**Background**

Installers end incoming fibres in 19-inch splice boxes with a sliding drawer. They need an exchangeable 1U patch panel front plate with SC duplex adapters: spliced pigtails plug in from behind, patch cords from the aisle. When a site changes, the plate is swapped and the box stays.

**Goals**

- Join twelve single-mode fibres, and leave room to double that later on the same plate.
- Loss of 0.2 dB or less per joint, over 500 matings.
- Come off and go on from the front without tools or loose fasteners, with 40 N or less at each fastening. A glance from the aisle shows whether it is fastened.
- Leave 20 mm for fingers between neighbouring adapters.
- Keep dust out of every idle port and unused position. Sealing isn't needed.

**Constraints**

- Volume: 4,000 plates a year.
- Size: 432 mm wide to match the drawer, within one rack unit (44.45 mm). With ports closed, at most 25 mm ahead of the plate's face and 30 mm behind it.
- Mass: 300 g at most, as it is held in one hand while pigtails are moved.
- Drawer: two upright lugs, 16 mm wide and 38 mm high, bear on the plate's back at its ends. They are 1.5 mm thick before paint. Each has a finished round 8 mm hole at mid-height, 416 mm between centres, and an M4 nut 12.5 mm below it for sites that want screws.
- Later adapters: bought SC duplex or LC quad, body up to 26.0 x 9.4 mm, screws 30.7 mm apart.
- Load: 80 N pull or push on any patch cord's plug.
- Environment: indoors, -20 to +60 °C, dusty.
- Maker: a sheet-metal and plastics shop. Its moulds have two side slides at most, and assembly is by hand. Only standard hardware and precision optical parts are bought.

# The design

**Twelve positions between two lugs**

Doubling twelve fibres means twelve duplex positions, six filled now. The lugs leave 432 - 2 x 16 = 400 mm between them. An SC duplex adapter with screws 30.7 mm apart needs a flange of about 34.7 mm. Laid on their sides, twelve take 416 mm, which doesn't fit. Upright, the flange fits the plate's height and the pitch is free. I choose 34.5 mm. That puts the outer positions 189.75 mm from the middle and leaves 24 mm between an adapter and the blank beside it.

A closed adapter is 27.6 mm deep, plus 7 mm of cap at each end. Wholly in front of the plate it would stand out 34.6 mm, and wholly behind it would be as deep. The plate must therefore cut it near its middle. I put the optical plane 2.5 mm behind the face, so the closed ports reach 18.3 mm ahead and 23.3 mm behind.

**A thin plate that takes a tug on a cord**

The plate hangs on two fastenings 416 mm apart. An 80 N pull at a port beside the middle gives 80 x 190.75 x 225.25 / 416 = 8,260 N mm. At an opening and its screw holes only 12.6 mm of the face's height is left. A flat steel plate would need about 4.1 mm of thickness there and weigh about 500 g. Folding both long edges back makes a channel. With 1 mm S235 and a depth of 13 mm, the section at an opening has about 610 mm⁴, and the edge sees 8,260 x 8.07 / 610 = 109 MPa against a yield of 235. Folds to a depth of 7 mm would give about 360 MPa and yield. The 1 mm plate weighs 198 g; 1.5 mm sheet would take nearly the whole 300 g by itself.

At 4,000 a year the plate is punched on a turret, folded twice and powder coated. The coat adds 0.07 mm to each face and edge, so openings of 26.3 x 9.9 mm finish at 26.16 x 9.76 mm.

**Fastening to a plain round hole**

Captive thumbscrews in the M4 nuts need several turns each and don't show whether they are home. A quarter-turn stud wants a shaped hole or a receptacle, and the drawer offers a round hole. I use a push-pull latch: a body snapped into the plate, with two legs through the drawer's hole, and a plunger that spreads them. Pushed in 3.5 mm, it locks; standing out, it shows the open state.

The relaxed legs span 7.75 mm and pass the 8 mm hole. The plunger opens their lips from 1.0 to 3.8 mm, or 1.4 mm a leg, and briefly 1.6 mm as they pass the detent. Legs rooted at the plate would bend over about 7.5 mm at 1.2 mm thick and strain by 3 x 1.2 x 1.4 / (2 x 7.5²) = 4.5%. I hang them from a collar that starts 5.5 mm ahead of the plate, so their upper parts bend too, and I estimate just under 3%, or about 3.3% at the detent. The collar also leaves room for fingertips behind the knob. A 20 degree cone on each leg pulls the plate tight over the spread of paint thickness, and a 45 degree step behind it bears the pull. The body is acetal for its spring, the plunger polycarbonate.

The latch load is worst at port 1. The near latch takes 397.75/416 of the pull, 76 N. The fibre also sits 6.35 mm off the latch line, so the plate pries on the lug's edge 19 mm away. That adds 26 N, for 102 N in all. I estimate that the latch lets go at 140 to 170 N.

**The adapter**

In a one-piece housing, nothing could be put in behind ledges that hold it against a pull, so I split it at the optical plane. Both halves are the same moulding in glass-filled PBT: a ridge and pegs on one side meet a groove and holes on the other, and the halves are welded ultrasonically round each port. The flange lies behind the plate, so a pull on a cord presses it against steel. A push goes to two 2 x 5 mm thread-forming screws. The nearer takes 57 N over 3 mm of thread, about 3 MPa.

Alignment is the job of a bought zirconia split sleeve, which is slightly smaller than the ferrules and centres them. A metal sleeve would wear faster. The sleeve floats 0.08 mm across and 0.3 mm along between two facing holders, so moulding errors don't reach the fibres.

Each holder also carries the two hooks that latch the plug. At 80 N each arm, 3.9 x 0.75 mm, takes 40 N at a lever of 0.75 mm: 14 MPa of tension and 82 MPa of bending, 96 in all. Unfilled PBT has about 55 MPa; with 30% glass it has about 130, but only about 95 at 60 °C. That leaves the arms nothing in hand, and the 0.1 mm corner under each hook adds to the stress. In the program I load the hooks with 100 N, a quarter more than the brief asks, which makes 120 MPa.

A stainless spring clip on the front half snaps in front of the sheet, so the adapter stays put while its screws are driven.

**Closing what is idle**

Each adapter gets four polypropylene dust caps, held by the same hooks that hold a plug. Unused openings get a nylon blank, 35 mm long, which also covers the screw holes. It snaps in from the front.

**Tools and order of work**

Six mouldings cover everything in plastic, none with more than two slides. The clip, at 24,000 a year, earns a progressive die.

For each adapter, two holders drop into a rear half, then two sleeves, two facing holders and the front half. The halves are welded, and the clip and four caps go on. A capped pair measures 24.7 x 9 mm, so the adapter goes through its opening from behind with the caps on. The screws follow from the front, then the blanks, the latch bodies and last the plungers.

**Check against the brief**

- Twelve fibres, room for twelve more: met.
- Loss and 500 matings: to be tested.
- No tools or loose fasteners: met; the plungers are captive.
- 40 N at each fastening: to be tested. I estimate 14 to 33 N, highest on the thickest paint.
- Visible state: met, by 3.5 mm of knob.
- Finger room: met, 25 mm between adapters. The latch knob stands closer, under 6 mm from the end adapter.
- Dust: met, with 24 caps and six blanks.
- Size: met, 432 mm wide and 43.6 mm high with its coat, 18.3 mm ahead and 23.3 mm behind.
- Mass: met, 260 g.
- Drawer: met at nominal size; the latches stand 416 mm apart, with 4.5 mm holes for the M4 screws. The barbs have 0.15 mm a side in the 8 mm holes, so the buyer must confirm that the drawer's pitch keeps within 0.3 mm of the plate's.
- Later adapters: met; the finished opening clears the largest body by 0.16 and 0.36 mm.
- 80 N pull or push: missed at 60 °C by the holder's arms, which must be made thicker and then tested. The plate has ample margin; the latch has about a third in hand, but its hold in the heat is still to be worked out.
- -20 to +60 °C: to be tested, above all the latch legs in the cold.
- Two slides a mould: met.

Some weak spots stay open. Acetal takes a set while locked, so old legs may close only part of the way until the hole cams them in; the force this takes has to be measured against the 40 N. The latches and blanks aren't flame-retardant grades, though the adapters and caps are; I have to ask the buyer whether they need to be. A drawer hole that paint narrows to less than 7.75 mm won't let the legs pass freely. From the front, a blank has to be prised out.

design.py (build123d, millimetres) builds the pieces and their assembly, and ends with product, the parts list, where each made piece names the folder of its shop programs. Its other words: bodies: what moves as one, the first standing still; joins: how the copies of a body hold; joints: a tree, each at 0 in the pose drawn; holds_by: the pair that keeps a setting, or hand, or load; loose: taken away before the rest moves; flexible: thin and springy; stops: copies that meet at the end of a range; followers: pushed along until they touch; order: each copy with the way it comes from, and how far; show: about six seconds of the product at work; stands: false if it is held, hung or bolted down; mounted: what a wall, door or bench holds; part_of: the larger machine; limbs: a latch, tab or flap that bends as part of its piece; carries: the load of its use; yearly: how many are made in a year; spec: the ratings, loads, sizes and flows of such a product; tools: tool points with their payload.

FILE: design.py
"""1U fibre patch panel front plate: six SC duplex adapters, six blanks and two push-pull latches."""
from math import radians, tan

from build123d import *


# Mouldings
DRAFT, FACE_DRAFT, PLAY, FIT, ROOT_R = 0.5, 1, 0.1, 0.2, 0.3

# Plate: fits one rack unit of 44.45
WIDTH, HEIGHT, DEPTH = 432, 43.5, 13
SHEET, BEND_R, COAT = 1, 1, 0.07
PORTS, ADAPTERS, PORT_PITCH = 12, 6, 34.5
OPENING_W, OPENING_L = 9.9, 26.3  # SC duplex cut-out, with room for the coat
SCREW_PITCH, SCREW_HOLE = 30.7, 2.3
LATCH_PITCH = 416
LATCH_HOLE_W, LATCH_HOLE_L = 7, 9  # oblong: the wings catch on its sides, the legs spread toward its ends
SPARE_HOLE, SPARE_DROP = 4.5, 12.5

# Housing half: SC duplex, IEC 61754-4; z runs from the optical plane to the mouth
BODY_W, BODY_L, HALF_DEPTH = 9.3, 25.9, 13.8
FIBRE_PITCH = 12.7
FLOOR_W, FLOOR_L, FLOOR_Z = 7.42, 9.02, 1.4  # for a plug of 7.4 x 9 at most
MOUTH_W, MOUTH_L, MOUTH_LEAD, GUIDE_W, GUIDE_PITCH = 7.5, 9.1, 0.2, 1, 5.6
KEY_W, KEY_DEPTH, KEY_R = 2.2, 8, 1
EAR_L, EAR_T, EAR_CHAMFER, PILOT_HOLE = 34.7, 1.5, 1, 1.7
CHANNEL_W, CHANNEL_L = 5.6, 10.9  # room for the arms to open
POCKET_LEAD = 3  # degrees
PEG_D, PEG_H, PEG_PITCH, PEG_Y, LEAD = 1.2, 1, 5.8, 14.6, 0.2
SEAM_W, SEAM_L, SEAM_R = 8, 10.6, 0.6  # the weld's line round each port
RIDGE_W, RIDGE_H, RIDGE_ANGLE, GROOVE_W, GROOVE_H = 0.45, 0.35, 30, 0.5, 0.2  # the groove takes all the melt
RECESS_DEPTH = 0.35  # for the clip

# Sleeve holder and sleeve: SC, IEC 61754-4, for a 2.499 ferrule
BASE_W, BASE_L, BASE_T, BASE_RELIEF = 6.6, 8.9, 0.8, 0.1  # its tapered ends lie free and bend with the arms
DOWEL_W, DOWEL_L, DOWEL_H, DOWEL_Y, DOWEL_PLAY = 0.8, 1, 0.7, 0.7, 0.02
TUBE_D, TUBE_H, TUBE_BORE, TUBE_BORE_H, TUBE_LIP_D = 4.68, 6.5, 3.28, 5.85, 2.8  # the wall is the thinnest that fills
ARM_W, ARM_T, ARM_GAP, ARM_H, ARM_R = 3.9, 0.75, 7, 9, 0.5  # a plug strains arm and base by 1%
HOOK_GAP, HOOK_Z, HOOK_LAND = 5.5, 7, 0.6
LUG_W, LUG_RAMP, LUG_LAND, LUG_LEAD = 5.1, 1, 0.5, 0.2  # the plug's shell, pulled back, runs under the lugs
SLEEVE_D, SLEEVE_BORE, SLEEVE_L, SLEEVE_SLIT = 3.2, 2.492, 11.4, 0.5

# Panel clip
STRIP, CLIP_R = 0.2, 1.2
BAND_W = 4
FRAME_W, FRAME_L, FRAME_R = 6.2, 9, 0.4
TONGUE_W, TONGUE_L, TONGUE_SLIT, TONGUE_ANGLE = 3, 6.5, 0.4, 6
CLIP_GAP = 1.5  # from the flange to the tongue's tip: over the thickest coated sheet and the clip's play
CLIP_Z = EAR_T + PLAY + FRAME_L / 2
CLIP_SPAN = BODY_L - 2 * RECESS_DEPTH
TONGUE_ROOT = EAR_T + CLIP_GAP + TONGUE_L - CLIP_Z

# Dust cap: twelve in front; twelve more behind
CAP_W, CAP_L, CAP_T = 9, 12, 1
GRIP_W, GRIP_L, GRIP_H, GRIP_R = 7, 7.5, 6, 1
CHEEK_DEPTH, CHEEK_GAP = 8.5, 5.5
STEM_L, STEM_BORE, BULGE_L, HOOK_PRELOAD = 5.4, 3.8, 6.4, 0.15  # the hooks press on the bulge's 45 degree back

# Screw: forms its thread in the ears; the small pan head clears the clip's tongue
SCREW_D, SCREW_L, SCREW_LEAD = 2, 5, 0.8
HEAD_D, HEAD_H, CROSS_L, CROSS_W, CROSS_DEPTH = 3.5, 1.3, 2.2, 0.5, 0.9

# Blanking plug
BLANK_W, BLANK_L, BLANK_T, BLANK_R, BLANK_EDGE = 11.5, 35, 2, 0.6, 1
SPINE_T, SPINE_L, SPINE_H = 1.2, 25.7, 1.5  # the foot leaves room for the coat and for the nylon to swell
SNAP_W, SNAP_T, SNAP_H, SNAP_FOLD = 12, 0.9, 12, 2.6
SNAP_CATCH, SNAP_PRELOAD = 0.55, 0.05  # on the bare sheet; the coat bends each arm 0.2 more

# Latch: z = 0 is the plate's face
KNOB_D, KNOB_T, KNOB_RIM, KNOB_EDGE, DISH_R, DISH_DEPTH = 15.5, 3, 2, 0.8, 27, 0.8
STROKE = 3.5
DRAWER_HOLE, DRAWER_WALL = 8, 1.5  # the drawer has finished holes of this size, in a wall bare or coated
COLLAR_D, COLLAR_Z, COLLAR_T, POST_W = 9.5, 5.5, 2.5, 6
FOOT_D, FOOT_T = 11.5, 1.5
WING_W, WING_GAP, WING_END, WING_TIP_D, PAD_W = 3.4, 5, -3.15, 6.7, 1.2
BARB_D, BARB_LAND, BARB_Z = DRAWER_HOLE - 0.3, 0.3, -1.35  # behind the thickest coated sheet
LEG_W, LEG_D, LEG_TIP_D, LEG_END = 3.2, 6.9, 5.8, -8
CONE_H, CONE_ANGLE = 0.55, 20  # sprung against the hole's far edge, it takes up coats and tolerance
SHOULDER_D, SHOULDER_LAND = DRAWER_HOLE - 0.25, 0.5  # a 45 degree step behind the cone bears a pull
LEG_GAP, ROOT_GAP, FLARE_Z, FLARE_H = 4.4, 4.8, -1, 2
LIP_GAP, LIP_H, LIP_ANGLE, LIP_RAMP = 1, 0.6, 8, 50
NECK_T, BEAD_H = 0.9, 2.6  # the bead, as wide as the shank, stops the outward stroke even on lips that have taken a set
RAMP_ANGLE, DETENT_ANGLE, DETENT, DETENT_BACK = 37, 30, 0.2, 0.3
FLUTE_W, FLUTE_L, WEB_T = 1.6, 9, 1.4
KNOB_Z = COLLAR_Z + COLLAR_T + STROKE
LIP_Z = LEG_END + LIP_H

PORT_X = [(i - (PORTS - 1) / 2) * PORT_PITCH for i in range(PORTS)]
LATCH_X = [-LATCH_PITCH / 2, LATCH_PITCH / 2]
FIBRE_Y = [-FIBRE_PITCH / 2, FIBRE_PITCH / 2]
SCREW_Y = [-SCREW_PITCH / 2, SCREW_PITCH / 2]
UP = (Align.CENTER, Align.CENTER, Align.MIN)
DOWN = (Align.CENTER, Align.CENTER, Align.MAX)


def make_plate():
    """A channel with its face on z = 0 and both flanges toward -z."""
    with BuildPart() as plate:
        with BuildSketch(Plane.YZ) as section:
            Rectangle(HEIGHT, DEPTH, align=(Align.CENTER, Align.MAX))
            fillet(section.vertices().group_by(Axis.Y)[-1], BEND_R + SHEET)
            with Locations((0, -SHEET)):
                Rectangle(HEIGHT - 2 * SHEET, DEPTH, align=(Align.CENTER, Align.MAX), mode=Mode.SUBTRACT)
            fillet(section.vertices().filter_by_position(Axis.Y, -SHEET - PLAY, -SHEET + PLAY), BEND_R)
        extrude(amount=WIDTH / 2, both=True)
        with BuildSketch():
            with GridLocations(PORT_PITCH, 0, PORTS, 1):
                Rectangle(OPENING_W, OPENING_L)
            with GridLocations(PORT_PITCH, SCREW_PITCH, PORTS, 2):
                Circle(SCREW_HOLE / 2)
            with GridLocations(LATCH_PITCH, 0, 2, 1):
                SlotOverall(LATCH_HOLE_L, LATCH_HOLE_W, rotation=90)
                with Locations((0, -SPARE_DROP)):
                    Circle(SPARE_HOLE / 2)
        extrude(amount=-SHEET, mode=Mode.SUBTRACT)
    return plate.part


def port_room():
    """The hollow of one SC port, from its floor to the mouth. Four ribs and four lands keep the drafted walls to the plug's size."""
    depth = HALF_DEPTH - FLOOR_Z
    with BuildPart() as room:
        with BuildSketch(Plane.XY.offset(FLOOR_Z)):
            Rectangle(FLOOR_W, FLOOR_L)
        extrude(amount=depth, taper=-DRAFT)
        Box(BODY_W, MOUTH_L, HALF_DEPTH, align=UP, mode=Mode.INTERSECT)
        with GridLocations(MOUTH_W + GUIDE_W, GUIDE_PITCH, 2, 2):
            Box(GUIDE_W, GUIDE_W, HALF_DEPTH, align=UP, mode=Mode.SUBTRACT)
        with BuildSketch(Plane.XY.offset(FLOOR_Z)):  # channels for the arms
            Rectangle(CHANNEL_W, CHANNEL_L)
        extrude(amount=depth, taper=-DRAFT)
        with BuildSketch(Plane.XY.offset(HALF_DEPTH - MOUTH_LEAD)):  # lead-in
            Rectangle(MOUTH_W, MOUTH_L)
        extrude(amount=MOUTH_LEAD, taper=-45)
    return room.part


def seam(y, width):
    """A closed band round one port, on the joint face."""
    with BuildSketch() as band, Locations((0, y)):
        RectangleRounded(SEAM_W + width, SEAM_L + width, SEAM_R + width / 2)
        RectangleRounded(SEAM_W - width, SEAM_L - width, SEAM_R - width / 2, mode=Mode.SUBTRACT)
    return band.sketch


def make_housing_half():
    """Turned over, it is its own mate: the ridge and the pegs meet the other's groove and holes."""
    room, groove, ridge = port_room(), seam(FIBRE_Y[0], GROOVE_W), seam(FIBRE_Y[1], RIDGE_W)
    with BuildPart() as half:
        with BuildSketch(Plane.XY.offset(EAR_T)) as ears:
            Rectangle(BODY_W, EAR_L)
            chamfer(ears.vertices(), EAR_CHAMFER)
        extrude(amount=-EAR_T, taper=DRAFT)
        with GridLocations(0, SCREW_PITCH, 1, 2):
            Hole(PILOT_HOLE / 2)
        with BuildSketch(Plane.XY.offset(EAR_T)):
            Rectangle(BODY_W, BODY_L)
        extrude(amount=HALF_DEPTH - EAR_T, taper=DRAFT)
        with GridLocations(0, FIBRE_PITCH, 1, 2):
            add(room, mode=Mode.SUBTRACT)
            Box(CHANNEL_W, BASE_L + PLAY, FLOOR_Z, align=UP, mode=Mode.SUBTRACT)  # window for the holder
        with BuildSketch(Plane.XY.offset(BASE_T)), GridLocations(0, FIBRE_PITCH, 1, 2):  # pocket for its base
            Rectangle(BASE_W + PLAY, BASE_L + PLAY)
        extrude(amount=-BASE_T, taper=-POCKET_LEAD, mode=Mode.SUBTRACT)
        with BuildSketch(Plane.YZ) as keys:  # key slots
            with Locations([(y, HALF_DEPTH) for y in FIBRE_Y]):
                Trapezoid(KEY_W, KEY_DEPTH, 90 - DRAFT, rotation=180, align=(Align.CENTER, Align.MIN))
            fillet(keys.vertices().group_by(Axis.Y)[0], KEY_R)
        extrude(amount=BODY_W, mode=Mode.SUBTRACT)
        for side in 1, -1:  # a recess for each frame of the clip, and a neck round the corner for its band
            with Locations((0, side * (CLIP_SPAN + RECESS_DEPTH) / 2, CLIP_Z)):
                Box(FRAME_W + 2 * FIT, RECESS_DEPTH, FRAME_L + 2 * PLAY, mode=Mode.SUBTRACT)
        with BuildSketch(Plane.XY.offset(CLIP_Z)):
            Rectangle(BODY_W, BODY_L, align=(Align.MAX, Align.CENTER))
            RectangleRounded(BODY_W, CLIP_SPAN, CLIP_R, mode=Mode.SUBTRACT)
        extrude(amount=BAND_W / 2 + FIT, both=True, mode=Mode.SUBTRACT)
        with Locations((0, PEG_Y)), GridLocations(PEG_PITCH, 0, 2, 1):
            Cylinder(PEG_D / 2, PEG_H, align=DOWN)
        chamfer(half.edges().group_by(Axis.Z)[0], LEAD)
        with Locations((0, -PEG_Y)), GridLocations(PEG_PITCH, 0, 2, 1):
            Cylinder((PEG_D + PLAY) / 2, EAR_T, align=UP, mode=Mode.SUBTRACT)
        extrude(groove, GROOVE_H, mode=Mode.SUBTRACT)
        extrude(ridge, -RIDGE_H, taper=RIDGE_ANGLE)
    return half.part


def make_sleeve_holder():
    """A tube between two latch arms. Two dowels enter the facing holder's notches, so that the pair floats as one."""
    inner, outer, hook, dowel_x = ARM_GAP / 2, ARM_GAP / 2 + ARM_T, HOOK_GAP / 2, (BASE_W - DOWEL_W) / 2
    with BuildPart() as holder:
        with BuildSketch():
            Polygon((0, 0), (BASE_W / 2, 0), (BASE_W / 2, TUBE_D / 2), (ARM_W / 2, BASE_L / 2), (0, BASE_L / 2), align=None)
            mirror(about=Plane.YZ)
        extrude(amount=BASE_T)
        with BuildSketch(Plane.YZ):
            Polygon((TUBE_D / 2, 0), (BASE_L / 2, 0), (BASE_L / 2, BASE_RELIEF), align=None)
        extrude(amount=BASE_W, both=True, mode=Mode.SUBTRACT)
        with BuildSketch(Plane.YZ) as arm:  # arm, hook and lead-in
            Polygon((inner - 2 * ARM_R, BASE_T / 2), (outer, BASE_T / 2), (outer, ARM_H), (inner + LUG_LEAD, ARM_H),
                    (hook, HOOK_Z + HOOK_LAND), (hook, HOOK_Z), (inner, HOOK_Z), (inner, BASE_T), (inner - 2 * ARM_R, BASE_T), align=None)
            corners = arm.vertices().filter_by(lambda v: abs(v.X - inner) < PLAY).sort_by(Axis.Y)
            fillet(corners[0], ARM_R)
            fillet(corners[1], PLAY)
        extrude(amount=ARM_W / 2, both=True)
        with BuildSketch(Plane.YZ):  # release lugs, ramped toward the root and toward the mouth
            Polygon((outer, HOOK_Z), (outer, ARM_H), (inner + LUG_LEAD, ARM_H), (inner, HOOK_Z + LUG_RAMP + LUG_LAND),
                    (inner, HOOK_Z + LUG_RAMP), (outer - PLAY, HOOK_Z), align=None)
        extrude(amount=LUG_W / 2, both=True)
        mirror(about=Plane.XZ)
        with BuildSketch(Plane.XZ):
            Polygon((0, 0), (TUBE_D / 2, 0), (TUBE_D / 2, TUBE_H - LEAD), (TUBE_D / 2 - LEAD, TUBE_H), (0, TUBE_H), align=None)
        revolve()
        fillet(holder.edges().filter_by(GeomType.CIRCLE).filter_by_position(Axis.Z, BASE_T - PLAY, BASE_T + PLAY / 2), ROOT_R)
        with Locations(Plane.YX):
            CounterSinkHole(TUBE_BORE / 2, TUBE_BORE / 2 + LEAD, TUBE_BORE_H, counter_sink_angle=90)
        Hole(TUBE_LIP_D / 2)
        with Locations((dowel_x, DOWEL_Y), (-dowel_x, -DOWEL_Y)):
            Box(DOWEL_W, DOWEL_L, DOWEL_H, align=DOWN)
        chamfer(holder.edges().group_by(Axis.Z)[0], LEAD)
        with Locations((dowel_x, -DOWEL_Y), (-dowel_x, DOWEL_Y)):
            Box(DOWEL_W + 2 * DOWEL_PLAY, DOWEL_L + 2 * DOWEL_PLAY, BASE_T + ROOT_R, align=UP, mode=Mode.SUBTRACT)
    return holder.part


def make_split_sleeve():
    with BuildPart() as sleeve:
        with BuildSketch():
            Circle(SLEEVE_D / 2)
            Circle(SLEEVE_BORE / 2, mode=Mode.SUBTRACT)
            Rectangle(SLEEVE_D, SLEEVE_SLIT, align=(Align.MIN, Align.CENTER), mode=Mode.SUBTRACT)
        extrude(amount=SLEEVE_L / 2, both=True)
    return sleeve.part


def make_panel_clip():
    """A band across the housing's plain side, and a frame with a sprung tongue on each end."""
    face = CLIP_SPAN / 2
    with BuildPart() as clip:
        with BuildSketch():
            RectangleRounded(BODY_W + 2 * STRIP, CLIP_SPAN + 2 * STRIP, CLIP_R + STRIP)
            RectangleRounded(BODY_W, CLIP_SPAN, CLIP_R, mode=Mode.SUBTRACT)
            Rectangle(BODY_W, BODY_L, align=(Align.MAX, Align.MIN), mode=Mode.INTERSECT)
        extrude(amount=BAND_W / 2, both=True)
        with BuildSketch(Plane.XZ.offset(-face)):
            RectangleRounded(FRAME_W, FRAME_L, FRAME_R)
        extrude(amount=-STRIP)
        with Locations((0, face, TONGUE_ROOT)):
            Box(TONGUE_W + 2 * TONGUE_SLIT, 4 * STRIP, TONGUE_L + TONGUE_SLIT, align=DOWN, mode=Mode.SUBTRACT)
        with BuildSketch(Plane.YZ):
            with BuildLine():
                bend = JernArc((face + STRIP / 2, TONGUE_ROOT), (0, -1), CLIP_R + STRIP / 2, TONGUE_ANGLE)
                PolarLine(bend @ 1, TONGUE_L - bend.length, TONGUE_ANGLE - 90)
            trace(line_width=STRIP)
        extrude(amount=TONGUE_W / 2, both=True)
        mirror(about=Plane.XZ)
    return clip.part


def make_dust_cap():
    """z = 0 lies on the housing's mouth. Two cheeks guide it; its end covers the holder's tube and bulges behind the hooks."""
    stem, bulge, socket = STEM_L / 2, BULGE_L / 2, TUBE_H + PLAY - HALF_DEPTH
    ramp = HOOK_Z - HALF_DEPTH + HOOK_GAP / 2 + HOOK_PRELOAD  # y + z on the bulge's back
    with BuildPart() as cap:
        Box(CAP_W, CAP_L, CAP_T, align=UP)
        with BuildSketch(Plane.XY.offset(CAP_T)):
            RectangleRounded(GRIP_W, GRIP_L, GRIP_R)
        extrude(amount=GRIP_H, taper=FACE_DRAFT)
        fillet(cap.edges().group_by(Axis.Z)[-1], GRIP_R / 2)
        fillet(cap.faces().filter_by(Axis.Z).sort_by(Axis.Z)[1].inner_wires()[0].edges(), ROOT_R)
        with BuildSketch():
            Rectangle(MOUTH_W - PLAY, MOUTH_L - PLAY)
        extrude(amount=-CHEEK_DEPTH, taper=DRAFT)
        with BuildSketch(Plane.YZ):  # between the cheeks
            Polygon((stem, 0), (stem, ramp - stem), (bulge, ramp - bulge), (bulge, 2 * LEAD - CHEEK_DEPTH),
                    (bulge - LEAD, -CHEEK_DEPTH), (CAP_L, -CHEEK_DEPTH), (CAP_L, 0), align=None)
            mirror(about=Plane.YZ)
        extrude(amount=CHEEK_GAP / 2, both=True, mode=Mode.SUBTRACT)
        for bore, top in (TUBE_D + PLAY, socket), (STEM_BORE, GRIP_H - CAP_T / 2):
            with BuildSketch(Plane.XY.offset(-CHEEK_DEPTH)):
                Circle(bore / 2)
            extrude(amount=CHEEK_DEPTH + top, taper=DRAFT, mode=Mode.SUBTRACT)
    return cap.part


def make_blanking_plug():
    """z = 0 lies on the plate. Two arms rise from the spine's end and press their 45 degree tips behind the opening's long edges."""
    edge, floor = OPENING_W / 2 + SNAP_PRELOAD, SPINE_T - SNAP_H
    tip, crest = (edge - FIT, FIT - SHEET), (edge + SNAP_CATCH, -SHEET - SNAP_CATCH)
    with BuildPart() as blank:
        with BuildSketch():
            RectangleRounded(BLANK_W, BLANK_L, BLANK_R)
        extrude(amount=BLANK_T, taper=FACE_DRAFT)
        with BuildSketch():  # bevel round the face
            Rectangle(BLANK_W + 2 * (BLANK_T - BLANK_EDGE), BLANK_L + 2 * (BLANK_T - BLANK_EDGE))
        extrude(amount=BLANK_T, taper=45, mode=Mode.INTERSECT)
        with BuildSketch(Plane.XZ) as arms:
            Polygon((0, BLANK_EDGE), (0, -SNAP_H), (SNAP_FOLD, -SNAP_H), crest, tip, (tip[0] - SNAP_T, tip[1]),
                    (SNAP_FOLD + ROOT_R - SNAP_T, floor), (SPINE_T / 2, floor), (SPINE_T / 2, BLANK_EDGE), align=None)
            mirror(about=Plane.YZ)
            fillet(arms.vertices().group_by(Axis.Y)[1], SNAP_T / 2)
            fillet(arms.vertices().group_by(Axis.Y)[0].filter_by(lambda v: abs(v.X) > PLAY), SPINE_T)
        extrude(amount=SNAP_W / 2, both=True, taper=DRAFT)
        with BuildSketch():  # the spine's foot fills the opening's length
            Rectangle(SPINE_T + FIT, SPINE_L)
        extrude(amount=-SPINE_H, taper=FACE_DRAFT)
    return blank.part


def leg_room():
    """The way of the plunger through the collar and between the legs, narrowing to the lips."""
    top = COLLAR_Z + COLLAR_T
    lip = LIP_GAP / 2 + LIP_H * tan(radians(LIP_ANGLE))
    ramp_z = LIP_Z + (LEG_GAP / 2 - lip) / tan(radians(LIP_RAMP))
    slope = tan(radians(DRAFT))
    with BuildPart() as room:
        with BuildSketch(Plane.YZ):
            Polygon((0, LEG_END), (LIP_GAP / 2, LEG_END), (lip, LIP_Z), (LEG_GAP / 2 - (FLARE_Z - ramp_z) * slope, ramp_z),
                    (LEG_GAP / 2, FLARE_Z), (ROOT_GAP / 2, FLARE_Z + FLARE_H),
                    (ROOT_GAP / 2 + (top - FLARE_Z - FLARE_H) * slope, top), (0, top), align=None)
            mirror(about=Plane.YZ)
        extrude(amount=LEG_W / 2 + PLAY, both=True)
    return room.part


def make_latch_body():
    """Two posts carry the collar, and their wings hold it in the plate; two legs spread and draw the drawer's wall tight."""
    room, span, cone_z = leg_room(), 2 * KNOB_Z, -SHEET - DRAWER_WALL
    cone_r = LEG_D / 2 + CONE_H * tan(radians(CONE_ANGLE))
    crest_z = cone_z - CONE_H - (SHOULDER_D / 2 - cone_r)
    with BuildPart() as legs:
        with BuildSketch(Plane.XZ):
            Polygon((0, LEG_END), (LEG_TIP_D / 2, LEG_END), (SHOULDER_D / 2, crest_z - SHOULDER_LAND), (SHOULDER_D / 2, crest_z),
                    (cone_r, cone_z - CONE_H), (LEG_D / 2, cone_z), (LEG_D / 2, -SHEET / 2), (COLLAR_D / 2, FOOT_T),
                    (COLLAR_D / 2, COLLAR_Z), (0, COLLAR_Z), align=None)
        revolve()
        Box(LEG_W, FOOT_D, span, mode=Mode.INTERSECT)
    with BuildPart() as body:
        with BuildSketch(Plane.XZ):
            Polygon((0, WING_END), (WING_TIP_D / 2, WING_END), (BARB_D / 2, BARB_Z - BARB_LAND), (BARB_D / 2, BARB_Z), (0, BARB_Z), align=None)
        revolve()
        with BuildSketch():
            SlotOverall(LATCH_HOLE_L - FIT, LATCH_HOLE_W - FIT, rotation=90)
        extrude(amount=BARB_Z)
        Box(FOOT_D, WING_W, span, mode=Mode.INTERSECT)
        for diameter, height in (FOOT_D, FOOT_T), (COLLAR_D, COLLAR_Z):  # feet and posts
            with BuildSketch():
                Circle(diameter / 2)
                Rectangle(diameter, POST_W, mode=Mode.INTERSECT)
            extrude(amount=height)
        with BuildSketch(Plane.XZ), Locations((0, COLLAR_Z)):
            RectangleRounded(WING_GAP, span, ROOT_R, align=(Align.CENTER, Align.MAX))
        extrude(amount=FOOT_D, both=True, mode=Mode.SUBTRACT)
        with Locations((0, 0, WING_END)):  # pads against the plunger keep the wings from folding
            Box(WING_GAP, PAD_W, BARB_Z - WING_END, align=UP)
        with Locations((0, 0, COLLAR_Z)):
            Cylinder(COLLAR_D / 2, COLLAR_T, align=UP)
        add(legs.part)
        add(room, mode=Mode.SUBTRACT)
    return body.part

def make_latch_plunger():
    """Drawn pulled out. A flat stem: bead, neck, spreading wedge, detent groove, and a step that backs the spread legs."""
    neck, shank, step = NECK_T / 2, LEG_GAP / 2 - PLAY, ROOT_GAP / 2 - PLAY
    wedge, flank = (shank - neck) / tan(radians(RAMP_ANGLE)), DETENT / tan(radians(DETENT_ANGLE))
    catch, groove, top = LEG_END - PLAY, LEG_END + STROKE - DETENT_BACK, KNOB_Z + KNOB_T
    with BuildPart() as plunger:
        with BuildSketch(Plane.XZ) as knob:
            Polygon((0, KNOB_Z), (COLLAR_D / 2, KNOB_Z), (KNOB_D / 2, top - KNOB_RIM), (KNOB_D / 2, top), (0, top), align=None)
            fillet(knob.vertices().group_by(Axis.X)[-1], KNOB_EDGE)
        revolve()
        with Locations((0, 0, top - DISH_DEPTH + DISH_R)):
            Sphere(DISH_R, rotation=(0, -90, 0), mode=Mode.SUBTRACT)
        with BuildSketch(Plane.YZ):
            Polygon((0, LEG_END - BEAD_H), (neck, LEG_END - BEAD_H), (shank, catch - BARB_LAND), (shank, catch),
                    (neck, catch), (neck, LIP_Z), (shank, LIP_Z + wedge), (shank, groove - flank), (shank - DETENT, groove),
                    (shank - DETENT, LIP_Z + STROKE), (shank, LIP_Z + STROKE + flank), (shank, FLARE_Z), (step, FLARE_Z + FLARE_H),
                    (step, KNOB_Z), (0, KNOB_Z), align=None)
            mirror(about=Plane.YZ)
        extrude(amount=LEG_W / 2, both=True)
        with BuildSketch(Plane.YZ.offset(WEB_T / 2)), Locations((0, KNOB_Z - FLUTE_W / 2 - FLUTE_L / 2)):  # flutes core out the stem
            SlotOverall(FLUTE_L, FLUTE_W, rotation=90)
        flute = extrude(amount=shank, mode=Mode.SUBTRACT)
        mirror(flute, about=Plane.YZ, mode=Mode.SUBTRACT)
    return plunger.part


def make_screw():
    with BuildPart() as screw:
        Cylinder(HEAD_D / 2, HEAD_H, align=UP)
        fillet(screw.edges().sort_by(Axis.Z)[-1], HEAD_H / 2)
        Cylinder(SCREW_D / 2, SCREW_L, align=DOWN)
        with Locations((0, 0, HEAD_H)), PolarLocations(0, 2, angular_range=180):
            Box(CROSS_L, CROSS_W, CROSS_DEPTH, align=DOWN, mode=Mode.SUBTRACT)
    return screw.part


def front(x, y=0, up=0):
    """A place on the plate, with the piece's z toward the aisle."""
    return Location((x, y, HEIGHT / 2 + up), (90, 0, 0))


def rear(x, y=0, up=0):
    return Location((x, y, HEIGHT / 2 + up), (-90, 0, 0))


JOINT_Y = SHEET + EAR_T  # the optical plane; the flanges lie behind the plate
ADAPTER_X, BLANK_X = PORT_X[:ADAPTERS], PORT_X[ADAPTERS:]
FIBRES = [(x, up) for x in ADAPTER_X for up in FIBRE_Y]
SCREWS = [(x, up) for x in ADAPTER_X for up in SCREW_Y]

if __name__ == "__main__":
    half, holder, sleeve, clip = make_housing_half(), make_sleeve_holder(), make_split_sleeve(), make_panel_clip()
    cap, blank, screw = make_dust_cap(), make_blanking_plug(), make_screw()
    body, plunger = make_latch_body(), make_latch_plunger()
    assembly = Compound(children=[
        front(0) * make_plate(),  # Plate-1
        *[side(x, JOINT_Y) * half for side in (front, rear) for x in ADAPTER_X],  # Housing half
        *[side(x, JOINT_Y, up) * holder for side in (front, rear) for x, up in FIBRES],  # Sleeve holder
        *[front(x, JOINT_Y, up) * sleeve for x, up in FIBRES],  # Split sleeve
        *[front(x, JOINT_Y - CLIP_Z) * clip for x in ADAPTER_X],  # Panel clip
        *[side(x, JOINT_Y, up) * Pos(Z=HALF_DEPTH) * cap for side in (front, rear) for x, up in FIBRES],  # Dust cap
        *[front(x, 0, up) * screw for x, up in SCREWS],  # Screw
        *[front(x) * blank for x in BLANK_X],  # Blanking plug
        *[front(x) * body for x in LATCH_X],  # Latch body
        *[front(x) * plunger for x in LATCH_X],  # Latch plunger
    ])

FRONT, REAR = [0, -1, 0], [0, 1, 0]
EACH_ADAPTER, EACH_FIBRE = range(1, ADAPTERS + 1), range(1, len(FIBRES) + 1)
LATCHES = {1: "left latch", 2: "right latch"}
LEGS = [(n, f"{latch} {name} leg", way) for n, latch in LATCHES.items() for name, way in (("upper", 1), ("lower", -1))]
CAPS = dict(enumerate([(x, up, way) for way in (FRONT, REAR) for x, up in FIBRES], 1))


def put(piece, numbers, way, travel):
    return {"put": [f"{piece}-{n}" for n in numbers], "from": way, "travel": travel}


def adapter_steps(n):
    fore = [2 * n - 1, 2 * n]
    aft = [i + len(FIBRES) for i in fore]
    return [{"put": [f"Housing half-{n + ADAPTERS}"]}, put("Sleeve holder", aft, FRONT, 15), put("Split sleeve", fore, FRONT, 15),
            put("Sleeve holder", fore, FRONT, 15), put("Housing half", [n], FRONT, 15), put("Panel clip", [n], [-1, 0, 0], 15),
            *[put("Dust cap", [i], CAPS[i][2], 15) for i in fore + aft]]


product = {
    "name": "1U fibre patch panel front plate, 6 x SC duplex",
    "yearly": 4000,
    "part_of": "19-inch fibre splice box", "stands": False, "mounted": [f"Latch body-{n}" for n in LATCHES],
    "pieces": {
        "Plate": {"folder": "plate", "material": "mild steel S235", "finish": "#c5c7c4 paint"},
        "Housing half": {"folder": "housing_half", "material": "PBT-GF30 V0", "finish": "#2f6fb0 plastic"},
        "Sleeve holder": {"folder": "sleeve_holder", "material": "PBT-GF30 V0", "finish": "#2f6fb0 plastic", "flexible": True},
        "Panel clip": {"folder": "panel_clip", "material": "stainless spring steel 301", "finish": "stainless steel", "flexible": True},
        "Dust cap": {"folder": "dust_cap", "material": "PP V0", "finish": "black plastic"},
        "Blanking plug": {"folder": "blanking_plug", "material": "PA6", "finish": "black plastic"},
        "Latch body": {"folder": "latch_body", "material": "acetal (POM)", "finish": "black plastic"},
        "Latch plunger": {"folder": "latch_plunger", "material": "PC", "finish": "black plastic"},
        "Split sleeve": {"bought": "SC zirconia split sleeve 3.2 x 11.4", "material": "ceramic", "finish": "white ceramic", "grams": 0.2},
        "Screw": {"bought": "thread-forming pan head screw for plastics 2x5", "material": "steel", "finish": "zinc steel", "grams": 0.2,
                  "threads": [{"male": True, "d": SCREW_D, "pitch": -SCREW_LEAD, "from": [0, 0, 0], "to": [0, 0, -SCREW_L]}]},
    },
    "bodies": {"plate": ["Plate-1"], **{latch: [f"Latch plunger-{n}"] for n, latch in LATCHES.items()},
               **{f"cap {n}": [f"Dust cap-{n}"] for n in CAPS}},
    "joins": [*[[f"Housing half-{n}", f"Housing half-{n + ADAPTERS}", "weld"] for n in EACH_ADAPTER],  # ultrasonic; the ridges are drawn unmelted
              *[[f"Panel clip-{n}", f"Housing half-{n}", "snap"] for n in EACH_ADAPTER],
              *[[f"Blanking plug-{n}", "Plate-1", "snap"] for n in range(1, len(BLANK_X) + 1)],
              *[[f"Latch body-{n}", "Plate-1", "snap"] for n in LATCHES]],
    "joints": [*[{"name": latch, "type": "slide", "on": "plate", "moves": latch, "at": [LATCH_X[n - 1], 0, HEIGHT / 2], "axis": REAR,
                  "range": [0, STROKE], "holds_by": [f"Latch body-{n}", f"Latch plunger-{n}"]} for n, latch in LATCHES.items()],
               *[{"name": f"cap {n}", "type": "slide", "on": "plate", "moves": f"cap {n}", "axis": way, "range": [0, 20], "loose": True,
                  "at": [x, JOINT_Y + way[1] * HALF_DEPTH, HEIGHT / 2 + up], "holds_by": [f"Dust cap-{n}", f"Sleeve holder-{n}"]}
                 for n, (x, up, way) in CAPS.items()]],
    "stops": [{"joint": latch, "at": at, "between": [f"Latch plunger-{n}", stop]}
              for n, latch in LATCHES.items() for at, stop in ((0, f"{latch} upper leg"), (STROKE, f"Latch body-{n}"))],
    # The legs bend along their length
    "limbs": [{"name": leg, "of": f"Latch body-{n}", "axis": [way, 0, 0], "range": [0, 7],
               "at": [LATCH_X[n - 1], -COLLAR_Z, HEIGHT / 2 + way * (COLLAR_D + ROOT_GAP) / 4],
               "box": [[-(LEG_W + PLAY) / 2, min(0, way * FOOT_D), LEG_END - PLAY], [(LEG_W + PLAY) / 2, max(0, way * FOOT_D), COLLAR_Z]]}
              for n, leg, way in LEGS],
    "followers": [{"joint": leg, "between": [leg, f"Latch plunger-{n}"], "toward": -1} for n, leg, _ in LEGS],
    "order": [*[{"group": f"adapter {n}", "steps": adapter_steps(n)} for n in EACH_ADAPTER],
              {"put": ["Plate-1"]},
              *[{"put": [f"@adapter {n}"], "from": REAR, "travel": 40} for n in EACH_ADAPTER],
              put("Screw", EACH_FIBRE, FRONT, 25),
              put("Blanking plug", range(1, len(BLANK_X) + 1), FRONT, 20),
              put("Latch body", LATCHES, FRONT, 15), put("Latch plunger", LATCHES, FRONT, 25)],
    "show": [{"move": {latch: STROKE for latch in LATCHES.values()}, "seconds": 1.2},
             {"move": {f"cap {n}": 20 for n in EACH_FIBRE}, "seconds": 1.8},
             {"move": {f"cap {n}": 0 for n in EACH_FIBRE}, "seconds": 1.8},
             {"move": {latch: 0 for latch in LATCHES.values()}, "seconds": 1.2}],
    "carries": [{"on": [f"Sleeve holder-{len(FIBRES)}"], "newtons": 100, "way": FRONT}],  # a latched patch cord pulls on the hooks
    "spec": {"size": [WIDTH, None, HEIGHT], "grams": 260, "watts": 0,
             "mates": [["Housing half-1", "SC duplex adapter"]],
             "swap": {"pull": FRONT, "grip": "Latch plunger-1", "release": "left latch", "tools": False}},  # both knobs are pulled
}
